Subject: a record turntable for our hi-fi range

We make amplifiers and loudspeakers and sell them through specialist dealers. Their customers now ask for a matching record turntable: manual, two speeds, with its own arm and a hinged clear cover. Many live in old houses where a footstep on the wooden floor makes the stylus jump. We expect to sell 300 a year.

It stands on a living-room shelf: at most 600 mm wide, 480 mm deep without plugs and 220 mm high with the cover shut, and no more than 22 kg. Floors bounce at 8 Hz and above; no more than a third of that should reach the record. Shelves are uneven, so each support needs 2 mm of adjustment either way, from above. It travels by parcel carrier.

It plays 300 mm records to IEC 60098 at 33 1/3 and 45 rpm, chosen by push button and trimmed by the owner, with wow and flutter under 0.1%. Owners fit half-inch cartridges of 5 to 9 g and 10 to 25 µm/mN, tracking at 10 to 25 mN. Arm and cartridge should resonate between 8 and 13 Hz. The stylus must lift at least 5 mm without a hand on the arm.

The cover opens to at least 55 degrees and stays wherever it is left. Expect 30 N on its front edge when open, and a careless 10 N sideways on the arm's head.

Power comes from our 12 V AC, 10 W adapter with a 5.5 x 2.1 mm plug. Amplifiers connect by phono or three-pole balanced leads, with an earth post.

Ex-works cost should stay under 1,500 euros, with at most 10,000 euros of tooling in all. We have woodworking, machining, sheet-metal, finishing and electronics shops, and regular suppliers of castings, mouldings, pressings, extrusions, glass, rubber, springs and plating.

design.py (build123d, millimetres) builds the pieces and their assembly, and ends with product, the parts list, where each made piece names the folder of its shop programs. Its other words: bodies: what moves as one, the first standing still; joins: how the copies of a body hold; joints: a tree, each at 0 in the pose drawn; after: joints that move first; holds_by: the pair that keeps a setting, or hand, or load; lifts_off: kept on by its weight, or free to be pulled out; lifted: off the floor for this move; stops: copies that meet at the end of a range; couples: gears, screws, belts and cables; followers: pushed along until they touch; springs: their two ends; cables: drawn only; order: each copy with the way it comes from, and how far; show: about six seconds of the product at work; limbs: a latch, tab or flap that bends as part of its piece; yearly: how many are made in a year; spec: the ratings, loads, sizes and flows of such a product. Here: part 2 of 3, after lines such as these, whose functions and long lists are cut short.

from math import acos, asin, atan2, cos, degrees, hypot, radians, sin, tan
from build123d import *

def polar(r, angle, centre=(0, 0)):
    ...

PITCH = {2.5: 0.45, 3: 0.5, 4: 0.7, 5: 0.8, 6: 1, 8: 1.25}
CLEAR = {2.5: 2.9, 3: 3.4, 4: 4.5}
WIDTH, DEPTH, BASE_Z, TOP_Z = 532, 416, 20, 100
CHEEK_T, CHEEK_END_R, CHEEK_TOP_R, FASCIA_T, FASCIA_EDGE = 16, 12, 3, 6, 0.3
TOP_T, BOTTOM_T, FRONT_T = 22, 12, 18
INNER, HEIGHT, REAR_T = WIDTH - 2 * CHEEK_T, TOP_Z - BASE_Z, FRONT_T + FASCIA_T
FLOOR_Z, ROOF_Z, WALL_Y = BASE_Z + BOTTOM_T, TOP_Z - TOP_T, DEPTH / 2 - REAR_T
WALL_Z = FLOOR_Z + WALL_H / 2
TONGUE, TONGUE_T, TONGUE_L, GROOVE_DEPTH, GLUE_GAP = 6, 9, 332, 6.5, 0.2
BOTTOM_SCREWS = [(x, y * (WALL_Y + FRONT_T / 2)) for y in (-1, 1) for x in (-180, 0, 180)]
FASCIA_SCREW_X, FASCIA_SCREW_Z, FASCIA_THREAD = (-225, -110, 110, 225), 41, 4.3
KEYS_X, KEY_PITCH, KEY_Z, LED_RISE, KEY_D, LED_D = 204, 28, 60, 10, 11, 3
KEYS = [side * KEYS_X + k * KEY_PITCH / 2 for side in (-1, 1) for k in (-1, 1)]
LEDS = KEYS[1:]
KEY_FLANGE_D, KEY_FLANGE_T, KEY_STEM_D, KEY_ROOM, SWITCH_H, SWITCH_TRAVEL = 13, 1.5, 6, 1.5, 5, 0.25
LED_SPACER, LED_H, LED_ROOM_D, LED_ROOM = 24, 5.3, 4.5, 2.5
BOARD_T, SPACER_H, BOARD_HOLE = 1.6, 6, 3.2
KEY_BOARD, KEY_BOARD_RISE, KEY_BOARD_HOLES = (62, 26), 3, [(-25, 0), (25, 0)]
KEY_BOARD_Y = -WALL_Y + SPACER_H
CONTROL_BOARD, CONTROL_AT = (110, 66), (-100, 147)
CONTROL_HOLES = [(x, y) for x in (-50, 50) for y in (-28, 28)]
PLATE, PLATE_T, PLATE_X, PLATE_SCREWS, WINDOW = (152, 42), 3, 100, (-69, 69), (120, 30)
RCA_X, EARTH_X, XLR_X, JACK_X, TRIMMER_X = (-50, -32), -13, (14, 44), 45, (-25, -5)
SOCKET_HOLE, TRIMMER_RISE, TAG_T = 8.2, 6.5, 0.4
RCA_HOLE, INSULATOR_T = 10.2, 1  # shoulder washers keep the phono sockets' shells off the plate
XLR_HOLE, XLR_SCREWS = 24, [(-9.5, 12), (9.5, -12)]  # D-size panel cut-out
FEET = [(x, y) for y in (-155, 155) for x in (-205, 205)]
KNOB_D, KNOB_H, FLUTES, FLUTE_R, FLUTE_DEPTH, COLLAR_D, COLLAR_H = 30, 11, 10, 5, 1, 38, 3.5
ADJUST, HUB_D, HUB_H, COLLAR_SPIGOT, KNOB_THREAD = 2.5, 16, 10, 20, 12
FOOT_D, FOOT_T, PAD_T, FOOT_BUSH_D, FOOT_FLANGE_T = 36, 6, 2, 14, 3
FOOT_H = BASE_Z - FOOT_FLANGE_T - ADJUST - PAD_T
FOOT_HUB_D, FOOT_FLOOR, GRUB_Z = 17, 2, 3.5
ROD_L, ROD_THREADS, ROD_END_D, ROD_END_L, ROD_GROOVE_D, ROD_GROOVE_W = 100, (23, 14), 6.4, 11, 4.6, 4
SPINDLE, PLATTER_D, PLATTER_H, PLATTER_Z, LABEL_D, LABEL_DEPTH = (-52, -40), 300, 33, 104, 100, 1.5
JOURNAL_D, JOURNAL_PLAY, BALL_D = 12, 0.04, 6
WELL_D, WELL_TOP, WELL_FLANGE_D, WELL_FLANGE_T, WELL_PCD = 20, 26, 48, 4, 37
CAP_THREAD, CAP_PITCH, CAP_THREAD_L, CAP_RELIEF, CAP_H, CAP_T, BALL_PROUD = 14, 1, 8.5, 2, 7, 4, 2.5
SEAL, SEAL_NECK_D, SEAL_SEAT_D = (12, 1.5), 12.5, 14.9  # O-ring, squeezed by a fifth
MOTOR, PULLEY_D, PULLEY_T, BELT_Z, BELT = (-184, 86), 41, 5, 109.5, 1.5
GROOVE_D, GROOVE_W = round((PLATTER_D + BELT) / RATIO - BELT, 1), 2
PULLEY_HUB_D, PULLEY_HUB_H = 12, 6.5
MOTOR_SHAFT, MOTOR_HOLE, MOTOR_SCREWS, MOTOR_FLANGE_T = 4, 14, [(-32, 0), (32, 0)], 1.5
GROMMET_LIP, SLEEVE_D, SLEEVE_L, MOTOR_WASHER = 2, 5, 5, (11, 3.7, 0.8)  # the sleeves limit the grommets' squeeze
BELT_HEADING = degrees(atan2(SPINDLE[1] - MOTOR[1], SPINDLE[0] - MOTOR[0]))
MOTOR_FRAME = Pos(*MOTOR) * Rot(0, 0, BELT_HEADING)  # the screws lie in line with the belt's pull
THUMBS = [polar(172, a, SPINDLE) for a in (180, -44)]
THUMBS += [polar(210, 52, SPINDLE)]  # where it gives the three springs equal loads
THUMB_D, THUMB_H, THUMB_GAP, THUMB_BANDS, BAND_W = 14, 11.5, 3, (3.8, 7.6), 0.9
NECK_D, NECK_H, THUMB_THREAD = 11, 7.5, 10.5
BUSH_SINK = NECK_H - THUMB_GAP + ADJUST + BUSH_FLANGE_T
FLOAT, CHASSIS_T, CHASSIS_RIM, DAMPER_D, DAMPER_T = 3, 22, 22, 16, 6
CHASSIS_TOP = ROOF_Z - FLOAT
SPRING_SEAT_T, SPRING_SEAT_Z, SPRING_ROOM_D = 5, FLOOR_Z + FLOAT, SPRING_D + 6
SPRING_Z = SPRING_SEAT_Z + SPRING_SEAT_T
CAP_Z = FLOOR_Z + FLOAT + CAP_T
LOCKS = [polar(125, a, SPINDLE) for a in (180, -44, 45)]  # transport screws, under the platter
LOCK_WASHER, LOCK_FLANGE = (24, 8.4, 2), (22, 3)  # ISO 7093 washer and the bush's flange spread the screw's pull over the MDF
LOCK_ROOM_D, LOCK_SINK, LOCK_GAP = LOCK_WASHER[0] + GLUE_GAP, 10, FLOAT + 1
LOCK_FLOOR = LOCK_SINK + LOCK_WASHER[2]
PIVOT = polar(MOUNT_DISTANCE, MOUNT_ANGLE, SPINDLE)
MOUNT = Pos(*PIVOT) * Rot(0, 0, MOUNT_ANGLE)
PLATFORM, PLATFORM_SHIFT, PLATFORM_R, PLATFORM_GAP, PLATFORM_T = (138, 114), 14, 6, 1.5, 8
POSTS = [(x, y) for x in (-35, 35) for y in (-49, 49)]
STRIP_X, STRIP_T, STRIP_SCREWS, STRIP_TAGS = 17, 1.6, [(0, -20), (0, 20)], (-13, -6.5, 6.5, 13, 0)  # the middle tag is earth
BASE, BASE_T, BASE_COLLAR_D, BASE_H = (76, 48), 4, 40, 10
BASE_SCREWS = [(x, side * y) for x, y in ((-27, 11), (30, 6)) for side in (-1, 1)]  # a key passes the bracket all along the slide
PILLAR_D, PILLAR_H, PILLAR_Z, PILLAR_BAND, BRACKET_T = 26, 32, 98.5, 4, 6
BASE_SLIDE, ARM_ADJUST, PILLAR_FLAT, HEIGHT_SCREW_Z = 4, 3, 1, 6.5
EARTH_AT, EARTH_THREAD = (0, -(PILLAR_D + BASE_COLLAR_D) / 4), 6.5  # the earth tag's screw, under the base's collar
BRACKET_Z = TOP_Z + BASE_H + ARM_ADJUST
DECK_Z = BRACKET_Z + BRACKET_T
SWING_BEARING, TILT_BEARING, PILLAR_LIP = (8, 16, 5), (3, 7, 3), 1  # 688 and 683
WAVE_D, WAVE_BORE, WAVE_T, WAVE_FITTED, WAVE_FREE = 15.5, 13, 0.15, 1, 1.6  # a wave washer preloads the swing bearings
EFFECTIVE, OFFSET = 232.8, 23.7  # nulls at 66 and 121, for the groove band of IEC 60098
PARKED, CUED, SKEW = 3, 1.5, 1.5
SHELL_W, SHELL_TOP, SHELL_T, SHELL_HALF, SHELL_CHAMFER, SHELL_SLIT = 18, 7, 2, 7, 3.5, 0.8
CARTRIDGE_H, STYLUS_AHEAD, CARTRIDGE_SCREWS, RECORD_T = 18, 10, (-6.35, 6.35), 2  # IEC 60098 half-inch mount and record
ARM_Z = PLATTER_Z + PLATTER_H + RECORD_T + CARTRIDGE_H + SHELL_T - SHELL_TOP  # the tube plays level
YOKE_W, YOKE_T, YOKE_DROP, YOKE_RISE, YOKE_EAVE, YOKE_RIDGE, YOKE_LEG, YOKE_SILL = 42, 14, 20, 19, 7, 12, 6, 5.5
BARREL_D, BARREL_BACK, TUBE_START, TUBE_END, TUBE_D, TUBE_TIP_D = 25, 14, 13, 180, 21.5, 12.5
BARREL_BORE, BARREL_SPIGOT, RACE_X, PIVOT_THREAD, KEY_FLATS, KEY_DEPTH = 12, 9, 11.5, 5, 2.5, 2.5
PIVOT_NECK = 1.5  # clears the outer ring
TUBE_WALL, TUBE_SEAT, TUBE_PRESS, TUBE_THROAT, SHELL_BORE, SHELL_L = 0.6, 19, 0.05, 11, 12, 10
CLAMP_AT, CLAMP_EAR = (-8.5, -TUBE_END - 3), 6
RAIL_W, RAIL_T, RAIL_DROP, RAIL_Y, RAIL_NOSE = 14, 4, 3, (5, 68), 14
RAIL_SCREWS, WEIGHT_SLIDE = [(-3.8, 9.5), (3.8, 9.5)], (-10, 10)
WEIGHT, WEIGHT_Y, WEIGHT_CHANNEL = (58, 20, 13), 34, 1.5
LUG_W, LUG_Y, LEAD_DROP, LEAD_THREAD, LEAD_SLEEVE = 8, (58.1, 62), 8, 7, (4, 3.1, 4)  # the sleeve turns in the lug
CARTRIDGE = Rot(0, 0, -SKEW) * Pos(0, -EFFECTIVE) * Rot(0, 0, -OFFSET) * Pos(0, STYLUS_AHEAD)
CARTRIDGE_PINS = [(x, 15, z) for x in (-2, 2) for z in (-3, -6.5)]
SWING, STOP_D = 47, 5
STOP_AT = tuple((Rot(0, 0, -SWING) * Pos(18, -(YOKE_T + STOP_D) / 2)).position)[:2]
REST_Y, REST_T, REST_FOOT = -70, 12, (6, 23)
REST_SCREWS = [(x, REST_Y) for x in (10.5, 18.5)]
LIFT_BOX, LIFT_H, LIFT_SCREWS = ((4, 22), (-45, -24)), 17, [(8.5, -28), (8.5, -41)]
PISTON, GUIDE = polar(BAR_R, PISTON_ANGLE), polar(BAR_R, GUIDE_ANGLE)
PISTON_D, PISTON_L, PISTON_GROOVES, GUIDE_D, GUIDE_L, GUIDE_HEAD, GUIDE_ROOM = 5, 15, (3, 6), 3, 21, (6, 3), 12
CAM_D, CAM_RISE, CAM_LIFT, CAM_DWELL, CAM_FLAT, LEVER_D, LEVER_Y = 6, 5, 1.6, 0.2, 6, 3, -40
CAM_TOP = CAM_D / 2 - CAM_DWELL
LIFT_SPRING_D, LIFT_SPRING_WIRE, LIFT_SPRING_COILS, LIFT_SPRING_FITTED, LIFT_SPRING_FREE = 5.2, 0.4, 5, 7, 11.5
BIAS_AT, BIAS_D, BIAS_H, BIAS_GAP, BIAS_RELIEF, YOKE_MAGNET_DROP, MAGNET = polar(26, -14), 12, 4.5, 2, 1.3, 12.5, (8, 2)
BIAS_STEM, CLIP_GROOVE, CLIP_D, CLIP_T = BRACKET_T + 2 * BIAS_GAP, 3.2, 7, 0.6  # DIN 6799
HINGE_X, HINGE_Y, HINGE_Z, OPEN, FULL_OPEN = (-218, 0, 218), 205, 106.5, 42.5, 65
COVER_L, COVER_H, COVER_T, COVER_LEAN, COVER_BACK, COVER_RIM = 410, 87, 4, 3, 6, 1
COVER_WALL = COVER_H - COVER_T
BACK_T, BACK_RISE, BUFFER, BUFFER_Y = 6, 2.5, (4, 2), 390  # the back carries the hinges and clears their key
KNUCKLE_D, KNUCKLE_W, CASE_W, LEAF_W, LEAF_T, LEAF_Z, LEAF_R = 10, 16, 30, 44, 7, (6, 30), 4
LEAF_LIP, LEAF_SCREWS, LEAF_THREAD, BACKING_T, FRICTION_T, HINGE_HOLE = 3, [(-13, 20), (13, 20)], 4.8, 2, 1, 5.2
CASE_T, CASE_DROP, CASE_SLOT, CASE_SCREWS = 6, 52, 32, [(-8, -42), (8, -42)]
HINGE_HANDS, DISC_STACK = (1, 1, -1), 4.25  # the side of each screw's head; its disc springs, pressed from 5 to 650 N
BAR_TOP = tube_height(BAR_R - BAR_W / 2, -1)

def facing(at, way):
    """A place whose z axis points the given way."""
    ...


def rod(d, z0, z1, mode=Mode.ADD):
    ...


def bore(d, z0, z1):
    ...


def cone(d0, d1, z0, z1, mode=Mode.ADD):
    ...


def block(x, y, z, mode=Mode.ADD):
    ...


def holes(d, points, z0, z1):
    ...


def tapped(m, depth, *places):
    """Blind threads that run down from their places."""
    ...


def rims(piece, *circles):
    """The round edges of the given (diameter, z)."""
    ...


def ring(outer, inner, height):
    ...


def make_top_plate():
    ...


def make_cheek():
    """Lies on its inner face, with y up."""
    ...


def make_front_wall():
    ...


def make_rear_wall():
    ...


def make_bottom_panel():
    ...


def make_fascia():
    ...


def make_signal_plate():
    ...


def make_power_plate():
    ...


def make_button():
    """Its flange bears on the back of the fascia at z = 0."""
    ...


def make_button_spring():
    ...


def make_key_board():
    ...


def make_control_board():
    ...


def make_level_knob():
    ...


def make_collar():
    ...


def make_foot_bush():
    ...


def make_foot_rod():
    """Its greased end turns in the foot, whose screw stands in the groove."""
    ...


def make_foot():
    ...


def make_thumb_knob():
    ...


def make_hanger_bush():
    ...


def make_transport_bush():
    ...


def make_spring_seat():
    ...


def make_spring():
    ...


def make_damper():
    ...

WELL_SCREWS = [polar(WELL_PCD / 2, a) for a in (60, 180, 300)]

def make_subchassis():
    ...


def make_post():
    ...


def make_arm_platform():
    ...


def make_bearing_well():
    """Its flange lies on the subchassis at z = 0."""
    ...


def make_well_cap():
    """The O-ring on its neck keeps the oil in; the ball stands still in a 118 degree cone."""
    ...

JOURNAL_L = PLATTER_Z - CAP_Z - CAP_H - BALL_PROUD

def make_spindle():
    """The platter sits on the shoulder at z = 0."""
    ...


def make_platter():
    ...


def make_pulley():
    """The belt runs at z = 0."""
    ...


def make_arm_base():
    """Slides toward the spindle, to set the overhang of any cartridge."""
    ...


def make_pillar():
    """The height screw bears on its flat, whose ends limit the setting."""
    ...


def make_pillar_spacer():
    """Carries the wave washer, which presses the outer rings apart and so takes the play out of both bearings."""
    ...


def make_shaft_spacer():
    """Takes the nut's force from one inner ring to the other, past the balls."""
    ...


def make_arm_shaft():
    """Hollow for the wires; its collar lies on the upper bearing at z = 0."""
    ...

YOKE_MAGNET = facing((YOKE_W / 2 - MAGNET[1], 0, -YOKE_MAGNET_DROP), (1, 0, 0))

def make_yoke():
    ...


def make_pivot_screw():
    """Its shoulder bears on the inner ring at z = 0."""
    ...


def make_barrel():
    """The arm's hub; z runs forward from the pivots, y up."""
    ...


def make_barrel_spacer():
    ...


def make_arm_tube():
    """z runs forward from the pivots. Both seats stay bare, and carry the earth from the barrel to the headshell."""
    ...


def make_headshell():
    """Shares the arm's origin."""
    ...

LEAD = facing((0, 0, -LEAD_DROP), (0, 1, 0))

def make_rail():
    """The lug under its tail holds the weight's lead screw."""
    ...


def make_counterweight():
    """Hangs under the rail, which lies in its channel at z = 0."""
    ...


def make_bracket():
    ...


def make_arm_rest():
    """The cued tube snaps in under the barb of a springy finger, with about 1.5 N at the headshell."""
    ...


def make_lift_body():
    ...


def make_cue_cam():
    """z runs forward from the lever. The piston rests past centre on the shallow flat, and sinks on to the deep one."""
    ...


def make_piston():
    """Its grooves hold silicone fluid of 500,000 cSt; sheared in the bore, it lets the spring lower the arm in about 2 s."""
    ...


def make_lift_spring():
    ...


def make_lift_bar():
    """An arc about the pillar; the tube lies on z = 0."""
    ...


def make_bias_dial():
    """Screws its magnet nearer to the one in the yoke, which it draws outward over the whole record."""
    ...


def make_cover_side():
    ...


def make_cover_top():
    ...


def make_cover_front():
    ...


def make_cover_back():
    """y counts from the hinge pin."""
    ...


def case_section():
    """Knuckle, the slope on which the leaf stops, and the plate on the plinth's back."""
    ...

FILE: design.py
def make_hinge_case(hand):
    """Screw and disc springs draw the long, yielding cheeks on to the friction washers; hand is the side of the head."""
    inner, gap = DEPTH / 2 - HINGE_Y, KNUCKLE_W + 2 * FRICTION_T
    with BuildPart() as p:
        extrude(Plane.YZ * case_section(), CASE_W / 2, both=True)
        with BuildSketch(Plane.XZ):
            RectangleRounded(gap, 2 * CASE_SLOT, 4.5)
        extrude(amount=CASE_W, both=True, mode=Mode.SUBTRACT)
        holes(HINGE_HOLE, [Rot(0, 90, 0)], 0, hand * CASE_W)
        holes(5, [Rot(0, 90, 0)], 0, -hand * CASE_W)
        with Locations(*[facing((x, inner + CASE_T, z), (0, 1, 0)) for x, z in CASE_SCREWS]):
            CounterSinkHole(CLEAR[4] / 2, 4, CASE_T, 90)
    return p.part

def leaf_section():
    """Knuckle, the plate inside the cover, and a lip under the cover's edge."""
    r, neck, face, (low, high) = KNUCKLE_D / 2, 2, COVER_BACK - BACK_T, LEAF_Z
    with BuildSketch() as s:
        Circle(r)
        Polygon((-neck, 0), (neck, 0), (neck, low), (COVER_BACK, low), (COVER_BACK, low + LEAF_LIP), (face, low + LEAF_LIP), (face, high),
                (face - LEAF_T, high), (face - LEAF_T, low), (-neck, low), align=None)
    return s.sketch


def make_hinge_leaf():
    low, high = LEAF_Z
    with BuildPart() as p:
        extrude(Plane.YZ * leaf_section(), LEAF_W / 2, both=True)
        with BuildSketch(Plane.XZ):
            with Locations((0, (low + high) / 2)):
                RectangleRounded(LEAF_W, high - low, LEAF_R)
            Rectangle(KNUCKLE_W, 2 * low + 2)
        extrude(amount=LEAF_W, both=True, mode=Mode.INTERSECT)
        holes(HINGE_HOLE, [Rot(0, 90, 0)], -LEAF_W, LEAF_W)
        tapped(3, LEAF_THREAD, *[facing((x, COVER_BACK - BACK_T, z), (0, 1, 0)) for x, z in LEAF_SCREWS])
    return p.part


def make_hinge_plate():
    """Clamps the cover's back wall to the leaf."""
    low, high = LEAF_Z[0] + LEAF_LIP, LEAF_Z[1]
    with BuildPart() as p:
        with BuildSketch():
            with Locations((0, (low + high) / 2)):
                RectangleRounded(LEAF_W, high - low, LEAF_R)
        extrude(amount=BACKING_T)
        holes(CLEAR[3], LEAF_SCREWS, 0, BACKING_T)
    return p.part


# ---- Bought parts

def screw(m, length, head_d=0, head_h=0, sunk=False, point=0):
    """The head stands on z = 0, or is sunk below it; without a head, a set screw or rod."""
    with BuildPart() as p:
        tip = point or 0.1 * m
        rod(m, tip - length, 0)
        cone(0.15 * m if point else 0.8 * m, m, -length, tip - length)
        if sunk:
            cone(m, head_d, (m - head_d) / 2, 0)
        elif head_d:
            rod(head_d, 0, head_h)
            fillet(rims(p, (head_d, head_h)), 0.3 if head_h >= m else 0.7 * head_h)
    return p.part


def cap_screw(m, length):
    return screw(m, length, {2.5: 4.5, 3: 5.5, 4: 7}[m], m)


def button_screw(m, length):
    return screw(m, length, 1.9 * m, 0.55 * m)


def pan_screw(m, length):
    return screw(m, length, 1.9 * m, 0.83 * m, point=0.8 * m)


def wood_screw(m, length):
    return screw(m, length, 2 * m, sunk=True, point=1.2 * m)


def nut(m, flats, height):
    with BuildPart() as p:
        with BuildSketch():
            RegularPolygon(flats / 2, 6, major_radius=False)
            Circle(m / 2, mode=Mode.SUBTRACT)
        extrude(amount=height)
    return p.part


def stack(*rounds, hole=0):
    """Rounds of (diameter, from, to) on one axis."""
    with BuildPart() as p:
        for r in rounds:
            rod(*r)
        if hole:
            bore(hole, -100, 100)
    return p.part


def dowel(d, length):
    with BuildPart() as p:
        rod(d, 0, length)
        chamfer(p.edges().filter_by(GeomType.CIRCLE), 0.1 * d)
    return p.part


def make_clip():
    with BuildPart() as p:
        add(ring(CLIP_D, CLIP_GROOVE, CLIP_T))
        block((-CLIP_D, 0), (-1.35, 1.35), (0, CLIP_T), Mode.SUBTRACT)
    return p.part


def solder_tag(m):
    with BuildPart() as p:
        rod(2 * m, 0, TAG_T)
        block((0, 3 * m), (-1.5, 1.5), (0, TAG_T))
        bore(m + 0.2, 0, TAG_T)
    return p.part


def rubber_foot(d, height):
    with BuildPart() as p:
        cone(0.84 * d, d, -height, 0)
    return p.part


def make_tag_strip():
    with BuildPart() as p:
        Box(8, 48, STRIP_T, align=(Align.CENTER, Align.CENTER, Align.MIN))
        for y in STRIP_TAGS:
            block((-TAG_T / 2, TAG_T / 2), (y - 1.5, y + 1.5), (0, STRIP_T + 5))
        holes(BOARD_HOLE, STRIP_SCREWS, 0, STRIP_T)
    return p.part


def make_motor():
    with BuildPart() as p:
        with BuildSketch() as flange:
            Polygon((-52, 0), (0, -31), (52, 0), (0, 31), align=None)
            fillet(flange.vertices().filter_by(lambda v: v.Y == 0), 10)
            fillet(flange.vertices().filter_by(lambda v: v.X == 0), 25)
        extrude(amount=-MOTOR_FLANGE_T)
        rod(50, -27, -MOTOR_FLANGE_T)
        holes(7, MOTOR_SCREWS, -MOTOR_FLANGE_T, 0)
        bore(MOTOR_SHAFT + 0.05, -25, 0)
    return p.part


def make_belt():
    span = Vector(MOTOR) - Vector(SPINDLE)
    heading, spread = BELT_HEADING + 180, degrees(acos((PLATTER_D - GROOVE_D) / 2 / span.length))
    with BuildPart() as p:
        with BuildSketch() as loop:
            big = [polar(PLATTER_D / 2, heading + a, SPINDLE) for a in (spread, 180, -spread)]
            small = [polar(GROOVE_D / 2, heading + a, MOTOR) for a in (-spread, 0, spread)]
            with BuildLine():
                ThreePointArc(*big)
                Line(big[2], small[0])
                ThreePointArc(*small)
                Line(small[2], big[0])
            inside = make_face()
            offset(amount=BELT)
            add(inside, mode=Mode.SUBTRACT)
        extrude(amount=BELT / 2, both=True)
    return p.part


def make_cartridge():
    with BuildPart() as p:
        with BuildSketch(Plane.YZ):
            Polygon((11, 0), (-5, 0), (-5, -6), (-STYLUS_AHEAD - 1, 3.5 - CARTRIDGE_H), (-STYLUS_AHEAD - 1, 2 - CARTRIDGE_H), (-5, 2 - CARTRIDGE_H), (11, -9), align=None)
        extrude(amount=4, both=True)
        block((-9, 9), (-4, 4), (-4, 0))
        with Locations((0, -STYLUS_AHEAD, 1 - CARTRIDGE_H)):
            Cone(0.1, 0.6, 2)
        holes(2.5, [(x, 0) for x in CARTRIDGE_SCREWS], -4, 0)
        with Locations(*[facing(tip, (0, 1, 0)) for tip in CARTRIDGE_PINS]):
            rod(1.2, -5, 0)
    return p.part

def make_xlr():
    with BuildPart() as p:
        block((-13, 13), (-15.5, 15.5), (0, 2))
        rod(XLR_HOLE - 0.4, -19, 0)
        bore(19.5, -14, 2)
        with PolarLocations(4, 3):
            rod(2.4, -24, -2)
        holes(CLEAR[3], XLR_SCREWS, 0, 2)
    return p.part


def make_switch():
    with BuildPart() as p:
        block((-3, 3), (-3, 3), (0, 3.5))
        bore(3.6, 2 - SWITCH_TRAVEL, 3.5)
    return p.part


# ---- Places

UP, DOWN, LEFT, RIGHT, FORE, AFT = (0, 0, 1), (0, 0, -1), (-1, 0, 0), (1, 0, 0), (0, -1, 0), (0, 1, 0)

FRONT, REAR, FLIP, BACKWARD = Rot(90, 0, 0), Rot(0, 0, 180) * Rot(90, 0, 0), Rot(0, 180, 0), Rot(-90, 0, 0)
SIGNAL, POWER = (Pos(side * PLATE_X, DEPTH / 2, WALL_Z) * REAR for side in (1, -1))
KEY_BOARDS = [Pos(side * KEYS_X, KEY_BOARD_Y + BOARD_T, KEY_Z + KEY_BOARD_RISE) * FRONT for side in (-1, 1)]
CONTROL = Pos(*CONTROL_AT, ROOF_Z - SPACER_H) * FLIP
POST_FRAME = Pos(*PIVOT) * Rot(0, 0, PARKED)
YOKE = POST_FRAME * Pos(0, 0, ARM_Z)
ARM = YOKE * Rot(-CUED, 0, 0)
CAM = POST_FRAME * Pos(PISTON[0], LEVER_Y, DECK_Z + CAM_RISE) * FRONT
ARM_TAG = MOUNT * Pos(*EARTH_AT, TOP_Z) * Rot(180, 0, 0)
POST_TAG = SIGNAL * Pos(EARTH_X, 0) * FLIP * Rot(0, 0, -90)
HINGES = [Pos(x, HINGE_Y, HINGE_Z) for x in HINGE_X]
LEAVES = [h * Rot(COVER_LEAN - OPEN, 0, 0) for h in HINGES]
COVER = HINGES[1] * Rot(-OPEN, 0, 0) * Pos(0, COVER_BACK - COVER_L / 2, -COVER_RIM)
KNOB_Z, THUMB_Z = TOP_Z + COLLAR_H - HUB_H, TOP_Z + THUMB_GAP - NECK_H
SLEEVE_Z, CHASSIS_Z = ROOF_Z - MOTOR_WASHER[2] - SLEEVE_L, CHASSIS_TOP - CHASSIS_T
MOTOR_Z = SLEEVE_Z + (SLEEVE_L + MOTOR_FLANGE_T) / 2
WEIGHT_Z, KEY_SPRING_Y = -RAIL_DROP - RAIL_T, FASCIA_T + KEY_FLANGE_T - DEPTH / 2
LIFT_SPRING = POST_FRAME * Pos(*GUIDE, DECK_Z + GUIDE_ROOM - LIFT_SPRING_FITTED)
REST, LEAD_AXIS = POST_FRAME * Pos(0, REST_Y, DECK_Z), ARM * Pos(0, 0, WEIGHT_Z) * LEAD
STRIP = MOUNT * Pos(STRIP_X, 0, CHASSIS_Z) * FLIP
BARREL_TAG = ARM * Pos(*RAIL_SCREWS[0], WEIGHT_Z) * FLIP
WELL_TAG = Pos(*SPINDLE, CHASSIS_Z - 0.8) * Pos(*WELL_SCREWS[0]) * Rot(180, 0, 0)

if __name__ == "__main__":
    board_screws = [b * Pos(x, y) * FLIP for b in KEY_BOARDS for x, y in KEY_BOARD_HOLES] + [CONTROL * Pos(x, y, BOARD_T) for x, y in CONTROL_HOLES]
    spacers = [s * Pos(0, 0, -BOARD_T - SPACER_H) for s in board_screws]
    fascia_screws = [Pos(x, -WALL_Y, FASCIA_SCREW_Z) * BACKWARD for x in FASCIA_SCREW_X]
    sockets = [SIGNAL * Pos(x, 0) for x in RCA_X] + [POWER * Pos(JACK_X, 0)]
    swing_races = [Pos(*PIVOT, PILLAR_Z + z) for z in (PILLAR_LIP, PILLAR_H - SWING_BEARING[2])]
    pivots = [ARM * Rot(0, a, 0) * Pos(0, 0, RACE_X) for a in (-90, 90)]
    tilt_races = [p * Pos(0, 0, -TILT_BEARING[2]) for p in pivots]
    mounts = [MOTOR_FRAME * Pos(*xy) for xy in MOTOR_SCREWS]
    post_nuts = [MOUNT * Pos(x, y, CHASSIS_Z - 0.8) * FLIP for x, y in POSTS]
    well_nuts = [Pos(*SPINDLE, CHASSIS_Z - 0.8) * Pos(*xy) * FLIP for xy in WELL_SCREWS]
    base_screws = [MOUNT * Pos(x, y, TOP_Z + BASE_T) for x, y in BASE_SCREWS]
    hinge_ends = [h * Rot(0, 90 * hand, 0) * Pos(0, 0, CASE_W / 2) for h, hand in zip(HINGES, HINGE_HANDS)]
    grubs = [Pos(x, y + 4 + 3, KNOB_Z + GRUB_Z) * BACKWARD for x, y in FEET]
    grubs += [Pos(x, y + 2.5 + 3, THUMB_Z + GRUB_Z) * BACKWARD for x, y in THUMBS]
    grubs += [Pos(*MOTOR, BELT_Z - PULLEY_T / 2 - PULLEY_HUB_H + GRUB_Z) * BACKWARD * Pos(0, 0, MOTOR_SHAFT / 2 + 3)]
    long_grubs = [Pos(x, y + 2.5 + 6, SPRING_SEAT_Z + SPRING_SEAT_T / 2) * BACKWARD for x, y in THUMBS]
    long_grubs += [POST_FRAME * Pos(0, PILLAR_D / 2 + 6, BRACKET_Z + BRACKET_T / 2) * BACKWARD]
    cheek, key_board, side = make_cheek(), make_key_board(), make_cover_side()
    assembly = Compound(children=[
        Pos(0, 0, ROOF_Z) * make_top_plate(),  # Top plate-1
        *[Rot(0, 0, a) * Pos(0, -INNER / 2, BASE_Z) * FRONT * cheek for a in (-90, 90)],  # Cheek
        Pos(0, -WALL_Y, WALL_Z) * FRONT * make_front_wall(),  # Front wall-1
        Pos(0, WALL_Y, WALL_Z) * REAR * make_rear_wall(),  # Rear wall-1
        Pos(0, 0, BASE_Z) * make_bottom_panel(),  # Bottom panel-1
        *[Pos(x, y, BASE_Z) * FLIP * wood_screw(4, 35) for x, y in BOTTOM_SCREWS],  # Bottom screw
        Pos(0, FASCIA_T - DEPTH / 2, BASE_Z) * FRONT * make_fascia(),  # Fascia-1
        *[s * Pos(0, 0, 0.5) * cap_screw(3, 22) for s in fascia_screws],  # Fascia screw
        *[s * ring(7, 3.2, 0.5) for s in fascia_screws + [ARM * Pos(0, WEIGHT_Y, -RAIL_DROP)] + base_screws],  # Small washer
        *[Pos(x, FASCIA_T - DEPTH / 2, KEY_Z) * FRONT * make_button() for x in KEYS],  # Button
        *[Pos(x, KEY_SPRING_Y, KEY_Z) * BACKWARD * make_button_spring() for x in KEYS],  # Button spring
        KEY_BOARDS[0] * key_board,  # Start board-1
        KEY_BOARDS[1] * key_board,  # Speed board-1
        *[Pos(x, KEY_BOARD_Y, KEY_Z) * FRONT * make_switch() for x in KEYS],  # Switch
        *[Pos(x, KEY_BOARD_Y, KEY_Z) * FRONT * stack((3.5, 2, SWITCH_H)) for x in KEYS],  # Switch plunger
        *[Pos(x, KEY_BOARD_Y, KEY_Z + LED_RISE) * FRONT * stack((4, 0, LED_SPACER + 1), (LED_D, 0, LED_SPACER + LED_H)) for x in LEDS],  # LED
        CONTROL * make_control_board(),  # Control board-1
        *[s * ring(6, BOARD_HOLE, SPACER_H) for s in spacers],  # Board spacer
        *[s * pan_screw(2.9, 22) for s in board_screws],  # Board screw
        SIGNAL * make_signal_plate(),  # Signal plate-1
        POWER * make_power_plate(),  # Power plate-1
        *[p * Pos(x, 0, PLATE_T) * pan_screw(2.9, 16) for p in (SIGNAL, POWER) for x in PLATE_SCREWS],  # Plate screw
        *[s * Pos(0, 0, PLATE_T + INSULATOR_T) * stack((8.3, 0, 10), (11, 0, 2), (8, -10, 0), (5, -15, 0), hole=3.2) for s in sockets[:2]],  # Phono socket
        *[s * face * stack((14, 0, INSULATOR_T), (RCA_HOLE - 0.2, -1.2, 0), hole=8.1) for face in (Pos(0, 0, PLATE_T), FLIP) for s in sockets[:2]],  # Insulator
        sockets[2] * Pos(0, 0, PLATE_T) * stack((10, 0, 2), (8, -8, 0), (6.5, -13, 0), hole=5.6),  # Power socket-1
        *[s * FLIP * Pos(0, 0, z) * nut(8, 13, 4) for s, z in zip(sockets, (INSULATOR_T, INSULATOR_T, 0))],  # Socket nut
        *[SIGNAL * Pos(x, 0, PLATE_T) * make_xlr() for x in XLR_X],  # Balanced socket
        *[SIGNAL * Pos(x + u, v, PLATE_T + 2) * button_screw(3, 6) for x in XLR_X for u, v in XLR_SCREWS],  # Socket screw
        POST_TAG * solder_tag(4),  # Post tag-1
        POST_TAG * Pos(0, 0, TAG_T) * cap_screw(4, 16),  # Earth post-1
        SIGNAL * Pos(EARTH_X, 0, PLATE_T + 3.2) * stack((8, 0, 5.2), (16, 5.2, 9.2), hole=4),  # Earth nut-1
        *[Pos(x, y, TOP_Z) * make_collar() for x, y in FEET],  # Collar
        *[Pos(x, y, KNOB_Z) * make_level_knob() for x, y in FEET],  # Level knob
        *[Pos(x, y, PAD_T + FOOT_FLOOR) * make_foot_rod() for x, y in FEET],  # Foot rod
        *[Pos(x, y, BASE_Z) * make_foot_bush() for x, y in FEET],  # Foot bush
        *[Pos(x, y, PAD_T) * make_foot() for x, y in FEET],  # Foot
        *[Pos(x, y, PAD_T) * rubber_foot(30, PAD_T) for x, y in FEET],  # Foot pad
        *[Pos(x, y + FOOT_HUB_D / 2, PAD_T + FOOT_H - GRUB_Z) * BACKWARD * button_screw(3, 6) for x, y in FEET],  # Foot screw
        *[Pos(x, y, TOP_Z - BUSH_SINK) * make_hanger_bush() for x, y in THUMBS],  # Hanger bush
        *[Pos(x, y, CHASSIS_Z) * FLIP * make_transport_bush() for x, y in LOCKS],  # Transport bush
        *[Pos(x, y, TOP_Z - LOCK_FLOOR) * ring(*LOCK_WASHER) for x, y in LOCKS],  # Transport washer
        *[Pos(x, y, TOP_Z - LOCK_SINK + LOCK_GAP) * (button_screw(5, 40) + stack((11.8, 0, 1))) for x, y in LOCKS],  # Transport screw
        *[Pos(x, y, THUMB_Z) * make_thumb_knob() for x, y in THUMBS],  # Thumb knob
        *[Pos(x, y, SPRING_SEAT_Z + 70) * screw(5, 70) for x, y in THUMBS],  # Hanger rod
        *[Pos(x, y, SPRING_SEAT_Z) * make_spring_seat() for x, y in THUMBS],  # Spring seat
        *[Pos(x, y, SPRING_Z) * make_spring() for x, y in THUMBS],  # Spring
        *[Pos(x, y, CHASSIS_TOP - DAMPER_T) * make_damper() for x, y in THUMBS],  # Damper
        *[g * screw(3, 3) for g in grubs],  # Set screw
        *[g * screw(3, 6) for g in long_grubs],  # Long set screw
        Pos(0, 0, CHASSIS_Z) * make_subchassis(),  # Subchassis-1
        Pos(*SPINDLE, CHASSIS_TOP) * make_bearing_well(),  # Bearing well-1
        *[Pos(*SPINDLE) * Pos(x, y, CHASSIS_TOP + WELL_FLANGE_T) * screw(4, 35, 9, sunk=True) for x, y in WELL_SCREWS],  # Well screw
        WELL_TAG * solder_tag(4),  # Well tag-1
        Pos(*SPINDLE, CAP_Z) * make_well_cap(),  # Well cap-1
        Pos(*SPINDLE, CAP_Z + CAP_RELIEF / 2) * Torus(sum(SEAL) / 2, SEAL[1] / 2),  # Well seal-1
        Pos(*SPINDLE, PLATTER_Z - JOURNAL_L - BALL_D / 2) * Sphere(BALL_D / 2),  # Thrust ball-1
        Pos(*SPINDLE, PLATTER_Z) * make_spindle(),  # Spindle-1
        Pos(*SPINDLE, PLATTER_Z) * make_platter(),  # Platter-1
        MOTOR_FRAME * Pos(0, 0, MOTOR_Z) * make_motor(),  # Motor-1
        Pos(*MOTOR, MOTOR_Z) * stack((MOTOR_SHAFT, -25, 36)),  # Motor shaft-1
        *[m * Pos(0, 0, MOTOR_Z) * stack((10, 0, GROMMET_LIP), (7, -MOTOR_FLANGE_T, 0), (10, -MOTOR_FLANGE_T - GROMMET_LIP, -MOTOR_FLANGE_T), hole=SLEEVE_D) for m in mounts],  # Grommet
        *[m * Pos(0, 0, SLEEVE_Z) * ring(SLEEVE_D, MOTOR_WASHER[1], SLEEVE_L) for m in mounts],  # Motor sleeve
        *[m * Pos(0, 0, z) * ring(*MOTOR_WASHER) for z in (SLEEVE_Z + SLEEVE_L, SLEEVE_Z - MOTOR_WASHER[2]) for m in mounts],  # Motor washer
        *[m * Pos(0, 0, SLEEVE_Z - MOTOR_WASHER[2]) * FLIP * pan_screw(3.5, 22) for m in mounts],  # Motor screw
        Pos(*MOTOR, BELT_Z) * make_pulley(),  # Pulley-1
        Pos(0, 0, BELT_Z) * make_belt(),  # Belt-1
        *[MOUNT * Pos(x, y, CHASSIS_TOP) * make_post() for x, y in POSTS],  # Post
        MOUNT * Pos(0, 0, TOP_Z - PLATFORM_T) * make_arm_platform(),  # Arm platform-1
        *[MOUNT * Pos(x, y, TOP_Z) * screw(4, 55, 9, sunk=True) for x, y in POSTS],  # Platform screw
        *[p * Pos(0, 0, -0.8) * ring(9, 4.3, 0.8) for p in post_nuts + well_nuts],  # Washer
        *[p * nut(4, 7, 3.2) for p in [*post_nuts, SIGNAL * Pos(EARTH_X, 0, PLATE_T), WELL_TAG * Pos(0, 0, TAG_T), *well_nuts[1:]]],  # Nut
        STRIP * make_tag_strip(),  # Tag strip-1
        *[STRIP * Pos(x, y, STRIP_T) * pan_screw(2.9, 16) for x, y in STRIP_SCREWS],  # Strip screw
        MOUNT * Pos(0, 0, TOP_Z) * make_arm_base(),  # Arm base-1
        *[s * Pos(0, 0, 0.5) * cap_screw(3, 12) for s in base_screws],  # Base screw
        ARM_TAG * solder_tag(3),  # Arm tag-1
        ARM_TAG * Pos(0, 0, TAG_T) * cap_screw(3, 6),  # Earth screw-1
        MOUNT * Pos(0, PILLAR_D / 2 - PILLAR_FLAT + 6, TOP_Z + HEIGHT_SCREW_Z) * BACKWARD * screw(4, 6),  # Height screw-1
        MOUNT * Pos(0, 0, PILLAR_Z) * make_pillar(),  # Pillar-1
        swing_races[0] * Pos(0, 0, SWING_BEARING[2]) * make_pillar_spacer(),  # Pillar spacer-1
        swing_races[1] * FLIP * ring(WAVE_D, WAVE_BORE, WAVE_FITTED),  # Wave washer-1
        swing_races[0] * Pos(0, 0, SWING_BEARING[2]) * make_shaft_spacer(),  # Shaft spacer-1
        *[r * ring(SWING_BEARING[1], 11.6, SWING_BEARING[2]) for r in swing_races],  # Swing outer ring
        *[r * ring(11.2, SWING_BEARING[0], SWING_BEARING[2]) for r in swing_races],  # Swing inner ring
        Pos(*PIVOT, PILLAR_Z + PILLAR_H) * make_arm_shaft(),  # Arm shaft-1
        swing_races[0] * FLIP * nut(6, 10, 3),  # Shaft nut-1
        YOKE * make_yoke(),  # Yoke-1
        *[p * make_pivot_screw() for p in pivots],  # Pivot screw
        *[r * ring(TILT_BEARING[1], 4.7, TILT_BEARING[2]) for r in tilt_races],  # Tilt outer ring
        *[r * ring(4.3, TILT_BEARING[0], TILT_BEARING[2]) for r in tilt_races],  # Tilt inner ring
        tilt_races[0] * FLIP * make_barrel_spacer(),  # Barrel spacer-1
        ARM * FRONT * make_barrel(),  # Barrel-1
        ARM * FRONT * make_arm_tube(),  # Arm tube-1

        ARM * make_headshell(),  # Headshell-1
        ARM * Pos(*CLAMP_AT, SHELL_TOP) * button_screw(2.5, 14),  # Clamp screw-1
        BARREL_TAG * solder_tag(2.5),  # Barrel tag-1
        *[ARM * Pos(x, y, WEIGHT_Z - z) * FLIP * cap_screw(2.5, 10) for (x, y), z in zip(RAIL_SCREWS, (TAG_T, 0))],  # Rail screw

        ARM * CARTRIDGE * Pos(0, 0, SHELL_TOP - SHELL_T) * make_cartridge(),  # Cartridge-1
        *[ARM * CARTRIDGE * Pos(x, 0, SHELL_TOP) * button_screw(2.5, 6) for x in CARTRIDGE_SCREWS],  # Cartridge screw
        ARM * Pos(0, 0, WEIGHT_Z) * make_rail(),  # Rail-1
        ARM * Pos(0, WEIGHT_Y, WEIGHT_Z) * make_counterweight(),  # Counterweight-1
        ARM * Pos(0, WEIGHT_Y, 0.5 - RAIL_DROP) * button_screw(3, 10),  # Weight screw-1
        LEAD_AXIS * Pos(0, 0, LUG_Y[1]) * button_screw(3, 35),  # Lead screw-1
        LEAD_AXIS * Pos(0, 0, LUG_Y[1]) * FLIP * ring(*LEAD_SLEEVE),  # Lead sleeve-1
        LEAD_AXIS * Pos(0, 0, LUG_Y[1] - LEAD_SLEEVE[2]) * FLIP * nut(3, 5.5, 2.4),  # Lead nut-1
        POST_FRAME * Pos(0, 0, BRACKET_Z) * make_bracket(),  # Bracket-1
        REST * make_arm_rest(),  # Arm rest-1
        POST_FRAME * Pos(0, 0, DECK_Z) * make_lift_body(),  # Lift body-1
        *[POST_FRAME * Pos(x, y, BRACKET_Z) * FLIP * cap_screw(3, 12) for x, y in REST_SCREWS + LIFT_SCREWS],  # Bracket screw
        CAM * make_cue_cam(),  # Cue cam-1
        CAM * BACKWARD * Pos(0, 0, 0.7 - CAM_D / 2) * dowel(LEVER_D, 28),  # Cue lever-1
        POST_FRAME * Pos(*PISTON, DECK_Z + CAM_RISE + CAM_TOP) * make_piston(),  # Piston-1
        LIFT_SPRING * stack((GUIDE_HEAD[0], -GUIDE_HEAD[1], 0), (GUIDE_D, 0, GUIDE_L - GUIDE_HEAD[1])),  # Guide pin-1
        LIFT_SPRING * make_lift_spring(),  # Lift spring-1
        POST_FRAME * Pos(*STOP_AT, BRACKET_Z) * dowel(STOP_D, 24),  # Stop pin-1
        POST_FRAME * Pos(0, 0, BAR_TOP) * make_lift_bar(),  # Lift bar-1
        POST_FRAME * Pos(*BIAS_AT, DECK_Z + BIAS_GAP) * make_bias_dial(),  # Bias dial-1
        POST_FRAME * Pos(*BIAS_AT, DECK_Z + BIAS_GAP - BIAS_STEM - CLIP_T) * make_clip(),  # Clip-1
        *[p * stack((MAGNET[0], 0, MAGNET[1])) for p in (YOKE * YOKE_MAGNET, POST_FRAME * Pos(*BIAS_AT, DECK_Z + BIAS_GAP + BIAS_H - MAGNET[1]))],  # Magnet
        *[h * make_hinge_case(HINGE_HANDS[0]) for h in HINGES[:2]],  # Hinge case
        HINGES[2] * make_hinge_case(HINGE_HANDS[2]),  # Right hinge case-1
        *[h * Pos(x, DEPTH / 2 - HINGE_Y + CASE_T, z) * BACKWARD * wood_screw(4, 25) for h in HINGES for x, z in CASE_SCREWS],  # Case screw
        *[e * ring(KNUCKLE_D, HINGE_HOLE, DISC_STACK) for e in hinge_ends],  # Disc springs
        *[e * Pos(0, 0, DISC_STACK) * button_screw(5, 35) for e in hinge_ends],  # Hinge screw
        *[h * Rot(0, a, 0) * Pos(0, 0, KNUCKLE_W / 2) * ring(KNUCKLE_D, 5.3, FRICTION_T) for h in HINGES for a in (-90, 90)],  # Friction washer
        *[f * make_hinge_leaf() for f in LEAVES],  # Hinge leaf
        *[f * Pos(0, COVER_BACK) * REAR * make_hinge_plate() for f in LEAVES],  # Hinge plate
        *[f * Pos(x, COVER_BACK + BACKING_T, z) * BACKWARD * button_screw(3, 12) for f in LEAVES for x, z in LEAF_SCREWS],  # Cover screw
        LEAVES[1] * Pos(0, COVER_BACK) * FRONT * make_cover_back(),  # Cover back-1
        COVER * Pos(0, -COVER_L / 2, GLUE_GAP) * Rot(-COVER_LEAN, 0, 0) * Pos(0, COVER_T) * FRONT * make_cover_front(),  # Cover front-1
        *[COVER * Rot(0, 0, a) * Pos(0, COVER_T - INNER / 2) * FRONT * side for a in (-90, 90)],  # Cover side
        COVER * Pos(0, 0, COVER_WALL) * make_cover_top(),  # Cover top-1
        *[COVER * Pos(s * (INNER - COVER_T) / 2, COVER_L / 2 - COVER_BACK - BUFFER_Y) * rubber_foot(*BUFFER) for s in (-1, 1)],  # Buffer
    ])


def at(frame, *point):
    return list((frame * Pos(*point)).position)


def way(frame, direction):
    return list((frame * Pos(*direction)).position - frame.position)


def each(name, count, first=1):
    return [f"{name}-{k}" for k in range(first, first + count)]


def made(name, material, finish, **more):
    return {name: {"folder": name.lower().replace(" ", "_"), "material": material, "finish": finish, **more}}


def thread(male, d, start, end, pitch=None):
    return {"male": male, "d": d, "pitch": pitch or PITCH[d], "from": start, "to": end}


def put(copies, source=None, travel=40, **more):
    return {"put": [copies] if isinstance(copies, str) else copies, **({"from": source, "travel": travel} if source else {}), **more}


def group(name, *steps):
    return {"group": name, "steps": list(steps)}


def fixed(frame, *points):
    return [("plinth", at(frame, *p)) for p in points]


def cable(d, finish, *stations):
    """Runs through (body, point) stations."""
    points = [Vector(p) for _, p in stations]
    ways = [points[min(k + 1, len(points) - 1)] - points[max(k - 1, 0)] for k in range(len(points))]
    return {"d": d, "finish": finish, "through": [[body, list(p), list(w.normalized())] for (body, p), w in zip(stations, ways)]}


ALU, BRASS, STAINLESS, ACETAL = "aluminium 6061-T6", "brass C360", "stainless steel 303", "acetal (POM)"
LACQUER, BLACK, GRAPHITE, BRIGHT = "#0c0c0e paint", "#1c1c1f anodised", "#38383d anodised", "aluminium"
MOTOR_UNIT, SWITCH_UNIT = "synchronous motor, 24 poles, two phases, 9 V AC 3 W, 250 rpm", "push-button switch 6 x 6 x 5, 12 V 50 mA"
ACROSS, FORWARD, MOUNT_SIDE = way(ARM, RIGHT), way(ARM, FORE), way(MOUNT, AFT)
AGAINST, REARWARD, LEAF_BACK = way(ARM, LEFT), way(ARM, AFT), way(LEAVES[1], AFT)
POST_FORE, POST_AFT, ARM_UP, ARM_DOWN = way(YOKE, FORE), way(YOKE, AFT), way(ARM, UP), way(ARM, DOWN)
SHUT = OPEN + degrees(asin((HINGE_Z - TOP_Z - COVER_RIM - BUFFER[1]) / BUFFER_Y))
LANDING = CUED + degrees(asin(RECORD_T / EFFECTIVE))  # the stylus meets the bare platter
LIFTED = 16.5  # the barrel meets the yoke
THREE, FOUR, CASES = (1, 2, 3), (1, 2, 3, 4), ("Hinge case-1", "Hinge case-2", "Right hinge case-1")
PINS = [at(ARM * CARTRIDGE * Pos(0, 0, SHELL_TOP - SHELL_T), *tip) for tip in CARTRIDGE_PINS]
TAGS = [at(SIGNAL, x, y, z) for x in RCA_X for y, z in ((2, -10), (4, -5.5))]
*JUNCTIONS, EARTH = [("subchassis", at(STRIP, 0, y, STRIP_T + 4)) for y in STRIP_TAGS]
CORES = [f"{colour} plastic" for colour in ("white", "blue", "red", "green")]
TUBE_WAY = [("arm", at(ARM, 0, -along, 0)) for along in (TUBE_END + SHELL_L + 3, TUBE_END, 20)] + [("arm", at(ARM, 0, -4, -4.5)), ("arm", at(ARM, 0, 0, -10))]
SHAFT_WAY = [("yoke", [*PIVOT, z]) for z in (ARM_Z - YOKE_DROP + YOKE_SILL, PILLAR_Z - 8)] + [("subchassis", [*PIVOT, CHASSIS_Z - 3])]
SLACK = [("subchassis", at(STRIP, -8, 0, 11)), *fixed(Pos(*PIVOT, FLOOR_Z + 5), (25, 45), (-20, 75)), *fixed(SIGNAL, (-30, -5, -36))]

product = {
    "name": "Belt-drive turntable",
    "yearly": 300,
    "pieces": {
        **made("Top plate", "MDF", "rosewood"),  # the board is bought veneered
        **made("Cheek", "MDF", LACQUER), **made("Front wall", "MDF", LACQUER),
        **made("Rear wall", "MDF", LACQUER), **made("Bottom panel", "MDF", LACQUER), **made("Subchassis", "MDF", LACQUER),
        **made("Fascia", ALU, GRAPHITE), **made("Button", ALU, GRAPHITE), **made("Button spring", "stainless steel 304", "stainless steel"),
        **made("Signal plate", "aluminium 5052-H32", BLACK), **made("Power plate", "aluminium 5052-H32", BLACK), **made("Hinge plate", "aluminium 5052-H32", BLACK),
        **made("Start board", "FR4", "green plastic"), **made("Speed board", "FR4", "green plastic"), **made("Control board", "FR4", "green plastic"),
        **made("Collar", BRASS, "chrome"), **made("Level knob", BRASS, "chrome", threads=[thread(False, 8, [0, 0, 0], [0, 0, KNOB_THREAD])]), **made("Thumb knob", BRASS, "chrome"),
        **made("Foot rod", STAINLESS, "stainless steel", threads=[thread(True, 8, [0, 0, z], [0, 0, z + run]) for z, run in ((ROD_END_L, ROD_THREADS[0]), (ROD_L, -ROD_THREADS[1]))]),
        **made("Foot bush", BRASS, "brass", threads=[thread(False, 8, [0, 0, -FOOT_FLANGE_T], [0, 0, BOTTOM_T])]), **made("Hanger bush", BRASS, "brass"), **made("Foot", ALU, BRIGHT),
        **made("Spring seat", ALU, BRIGHT), **made("Spring", "spring steel", "steel"), **made("Damper", "foam", "dark grey foam"),
        **made("Bearing well", "phosphor bronze", "bronze", threads=[thread(False, CAP_THREAD, [0, 0, CAP_Z - CHASSIS_TOP], [0, 0, CAP_Z - CHASSIS_TOP + CAP_THREAD_L], CAP_PITCH)]),
        **made("Well cap", BRASS, "brass", threads=[thread(True, CAP_THREAD, [0, 0, CAP_RELIEF], [0, 0, CAP_H], CAP_PITCH)]),
        **made("Spindle", "stainless steel 420", "stainless steel"), **made("Platter", ALU, "#45454a anodised"), **made("Pulley", ALU, BLACK),
        **made("Post", ALU, BRIGHT), **made("Arm platform", "phenolic laminate", "#29292c plastic"),
        **made("Arm base", ALU, "polished aluminium"), **made("Pillar", STAINLESS, "stainless steel"), **made("Pillar spacer", ALU, BRIGHT),
        **made("Arm shaft", STAINLESS, "stainless steel"), **made("Shaft spacer", ALU, BRIGHT), **made("Barrel spacer", ALU, BRIGHT),
        **made("Yoke", ALU, BRIGHT, threads=[thread(False, PIVOT_THREAD, [s * YOKE_W / 2, 0, 0], [s * (YOKE_W / 2 - YOKE_LEG), 0, 0]) for s in (-1, 1)]),
        **made("Pivot screw", STAINLESS, "stainless steel", threads=[thread(True, PIVOT_THREAD, [0, 0, PIVOT_NECK], [0, 0, YOKE_W / 2 - RACE_X])]),
        **made("Barrel", ALU, GRAPHITE), **made("Arm tube", ALU, GRAPHITE), **made("Headshell", ALU, GRAPHITE), **made("Rail", ALU, GRAPHITE),
        **made("Counterweight", BRASS, "chrome"), **made("Arm rest", ACETAL, "black plastic"), **made("Lift body", ALU, BRIGHT),
        **made("Bracket", ALU, "polished aluminium", threads=[thread(False, 5, [*BIAS_AT, 0], [*BIAS_AT, BRACKET_T])]),
        **made("Bias dial", BRASS, "chrome", threads=[thread(True, 5, [0, 0, -BIAS_RELIEF], [0, 0, -BIAS_STEM])]),
        **made("Cue cam", STAINLESS, "stainless steel"), **made("Piston", BRASS, "brass"), **made("Lift spring", "stainless steel 304", "stainless steel"), **made("Lift bar", ALU, BLACK),
        **made("Hinge case", ALU, BLACK), **made("Right hinge case", ALU, BLACK), **made("Hinge leaf", ALU, BLACK),
        **{name: entry for part in ("top", "side", "front", "back") for name, entry in made(f"Cover {part}", "acrylic", "clear").items()},
        **made("Transport bush", BRASS, "brass"),
        **{name: {"bought": size} for name, size in {
            "Bottom screw": "WOOD 4x35", "Well screw": "ISO10642 M4x35", "Case screw": "WOOD 4x25", "Fascia screw": "ISO4762 M3x22",
            "Small washer": "ISO7089 M3", "Washer": "ISO7089 M4", "Nut": "ISO4032 M4", "Socket nut": "ISO4035 M8x1", "Shaft nut": "ISO4035 M6x0.5",
            "Board screw": "TAPPING 2.9x22", "Plate screw": "TAPPING 2.9x16", "Strip screw": "TAPPING 2.9x16", "Motor screw": "TAPPING 3.5x22", "Socket screw": "ISO7380 M3x6",
            "Earth post": "ISO4762 M4x16", "Earth nut": "DIN466 M4", "Power socket": "JACK 5.5x2.1", "Foot screw": "ISO7380 M3x6", "Well seal": "ORING 12x1.5",
            "Hanger rod": "ROD M5x70", "Set screw": "ISO4026 M3x3", "Long set screw": "ISO4026 M3x6", "Height screw": "ISO4026 M4x6",
            "Thrust ball": "BALL 6", "Platform screw": "ISO10642 M4x55", "Base screw": "ISO4762 M3x12", "Earth screw": "ISO4762 M3x6", "Bracket screw": "ISO4762 M3x12",
            "Swing outer ring": "BEARING 688", "Swing inner ring": "BEARING 688", "Tilt outer ring": "BEARING 683", "Tilt inner ring": "BEARING 683",
            "Rail screw": "ISO4762 M2.5x10", "Weight screw": "ISO7380 M3x10", "Cue lever": "ISO2338 3x28",
            "Lead screw": "ISO7380 M3x35", "Lead nut": "ISO4032 M3", "Stop pin": "ISO2338 5x24", "Magnet": "MAGNET 8x2", "Clip": "DIN6799 3.2", "Cover screw": "ISO7380 M3x12", "Foot pad": "FOOT 30x2"}.items()},
        "Hinge screw": {"bought": "ISO7380 M5x35", "finish": "blackened steel"},
        "Disc springs": {"bought": "stack of 8 disc springs DIN 2093 A 10, nested in pairs, 650 N", "material": "spring steel", "finish": "blackened steel"},
        "Wave washer": {"bought": f"bearing preload wave washer {WAVE_BORE} x {WAVE_D} x {WAVE_T}, 3 waves, {WAVE_FREE} high when free, 7 N at {WAVE_FITTED}",
                        "material": "spring steel", "finish": "blackened steel", "grams": 0.1},
        "Buffer": {"bought": "FOOT 4x2", "finish": "clear"},
        "Transport screw": {"bought": "flanged button screw ISO 7380-2, M5 x 40, with a locking patch", "material": "bolt steel 23MnB4", "finish": "blackened steel",
                            "threads": [thread(True, 5, [0, 0, 0], [0, 0, -40])]},
        "Transport washer": {"bought": "large washer ISO 7093, 8.4 x 24 x 2", "material": "mild steel S235", "finish": "blackened steel"},
        "Cartridge screw": {"bought": "ISO7380 M2.5x6", "finish": "stainless steel"},
        "Clamp screw": {"bought": "ISO7380 M2.5x14", "finish": "stainless steel"},
        "Friction washer": {"bought": "fibre friction washer 5.3 x 10 x 1", "material": "phenolic laminate", "finish": "black plastic"},
        "Guide pin": {"bought": "hardened headed pin DIN 1530 A, 3 x 21", "finish": "steel", "grams": 1.7},
        "Arm tag": {"bought": "solder tag for M3", "material": "brass", "finish": "brass"},
        **{name: {"bought": "solder tag for M4", "material": "brass", "finish": "brass"} for name in ("Post tag", "Well tag")},
        "Barrel tag": {"bought": "solder tag for M2.5", "material": "brass", "finish": "brass"},
        "Tag strip": {"bought": "solder tag strip, 5 ways", "material": "phenolic laminate", "finish": "brown plastic"},
        "Insulator": {"bought": "nylon shoulder washer for an M8 socket", "material": "PA6", "finish": "white plastic"},
        "Board spacer": {"bought": "nylon spacer 6 x 3.2 x 6", "material": "PA6", "finish": "white plastic"},
        "Switch": {"bought": SWITCH_UNIT, "finish": "black plastic", "grams": 0.3},
        "Switch plunger": {"bought": SWITCH_UNIT, "finish": "black plastic", "grams": 0.1},
        "LED": {"bought": "LED 3 mm blue, 3 V 5 mA, with 29 mm leads, on a 24 mm spacer", "finish": "#7fa8ff plastic", "grams": 0.4},
        "Phono socket": {"bought": "RCA panel socket, M8 x 1", "material": "brass", "finish": "gold", "threads": [thread(True, 8, [0, 0, 0], [0, 0, -10], 1)]},
        "Balanced socket": {"bought": "XLR 3-pole panel plug, D size", "finish": "black plastic", "grams": 18},
        "Motor": {"bought": MOTOR_UNIT, "finish": "zinc steel", "grams": 210},
        "Motor shaft": {"bought": MOTOR_UNIT, "finish": "steel", "grams": 6},
        "Grommet": {"bought": "rubber grommet for a 7 mm hole", "material": "rubber", "finish": "black rubber"},
        "Motor sleeve": {"bought": "brass spacer 5 x 3.7 x 5", "material": "brass", "finish": "brass"},
        "Lead sleeve": {"bought": "brass spacer 4 x 3.1 x 4", "material": "brass", "finish": "brass"},
        "Motor washer": {"bought": "large washer ISO 7093, 3.7 x 11 x 0.8", "material": "mild steel S235", "finish": "zinc steel"},
        "Belt": {"bought": "elastic square drive belt 1.5 x 1.5, 970 long, stretched to 1000", "material": "rubber", "finish": "dark grey rubber"},
        "Cartridge": {"bought": "stereo phono cartridge, half-inch mount", "finish": "gold", "grams": 6,
                      "threads": [thread(False, 2.5, [x, 0, 0], [x, 0, -4]) for x in CARTRIDGE_SCREWS]},
    },

    "bodies": {
        "plinth": ["Top plate-1"],
        "subchassis": ["Subchassis-1", "Bearing well-1", "Well cap-1", "Well seal-1", "Well tag-1", "Thrust ball-1", "Arm platform-1", "Tag strip-1",
                       *each("Well screw", 3), *each("Damper", 3), *each("Transport bush", 3), *each("Base screw", 4), *each("Small washer", 4, 6), *each("Strip screw", 2),
                       *each("Post", 4), *each("Platform screw", 4), *each("Washer", 7), *each("Nut", 4), *each("Nut", 3, 6)],
        "base": ["Arm base-1", "Height screw-1", "Arm tag-1", "Earth screw-1"],
        "pillar": ["Pillar-1", "Pillar spacer-1", "Wave washer-1", "Bracket-1", "Long set screw-4", "Arm rest-1", "Lift body-1", "Stop pin-1", *each("Swing outer ring", 2), *each("Bracket screw", 4)],
        "platter": ["Platter-1", "Spindle-1"],
        "pulley": ["Pulley-1", "Motor shaft-1", "Set screw-8"],
        "yoke": ["Yoke-1", "Arm shaft-1", "Shaft spacer-1", "Shaft nut-1", "Magnet-1", *each("Swing inner ring", 2), *each("Pivot screw", 2), *each("Tilt inner ring", 2)],
        "arm": ["Barrel-1", "Barrel spacer-1", "Barrel tag-1", "Arm tube-1", "Headshell-1", "Cartridge-1", "Rail-1", *each("Tilt outer ring", 2), "Clamp screw-1", *each("Rail screw", 2), *each("Cartridge screw", 2)],
        "weight": ["Counterweight-1", "Weight screw-1", "Small washer-5"],
        "lead screw": ["Lead screw-1", "Lead sleeve-1", "Lead nut-1"],
        "lever": ["Cue cam-1", "Cue lever-1"],
        "lift": ["Lift bar-1", "Piston-1", "Guide pin-1"],
        "dial": ["Bias dial-1", "Magnet-2", "Clip-1"],
        "cover": ["Cover back-1", "Cover front-1", "Cover top-1", *each("Cover side", 2), *each("Hinge leaf", 3), *each("Hinge plate", 3), *each("Cover screw", 6), *each("Buffer", 2)],
        **{f"foot {k}": [f"Level knob-{k}", f"Foot rod-{k}", f"Set screw-{k}"] for k in FOUR},
        **{f"pad {k}": [f"Foot-{k}", f"Foot pad-{k}", f"Foot screw-{k}"] for k in FOUR},
        **{f"lock {k}": [f"Transport screw-{k}"] for k in THREE},
        **{f"hanger {k}": [f"Thumb knob-{k}", f"Hanger rod-{k}", f"Spring seat-{k}", f"Set screw-{k + 4}", f"Long set screw-{k}"] for k in THREE},
        **{f"button {k}": [f"Button-{k}"] for k in FOUR},
        **{f"plunger {k}": [f"Switch plunger-{k}"] for k in FOUR},
    },
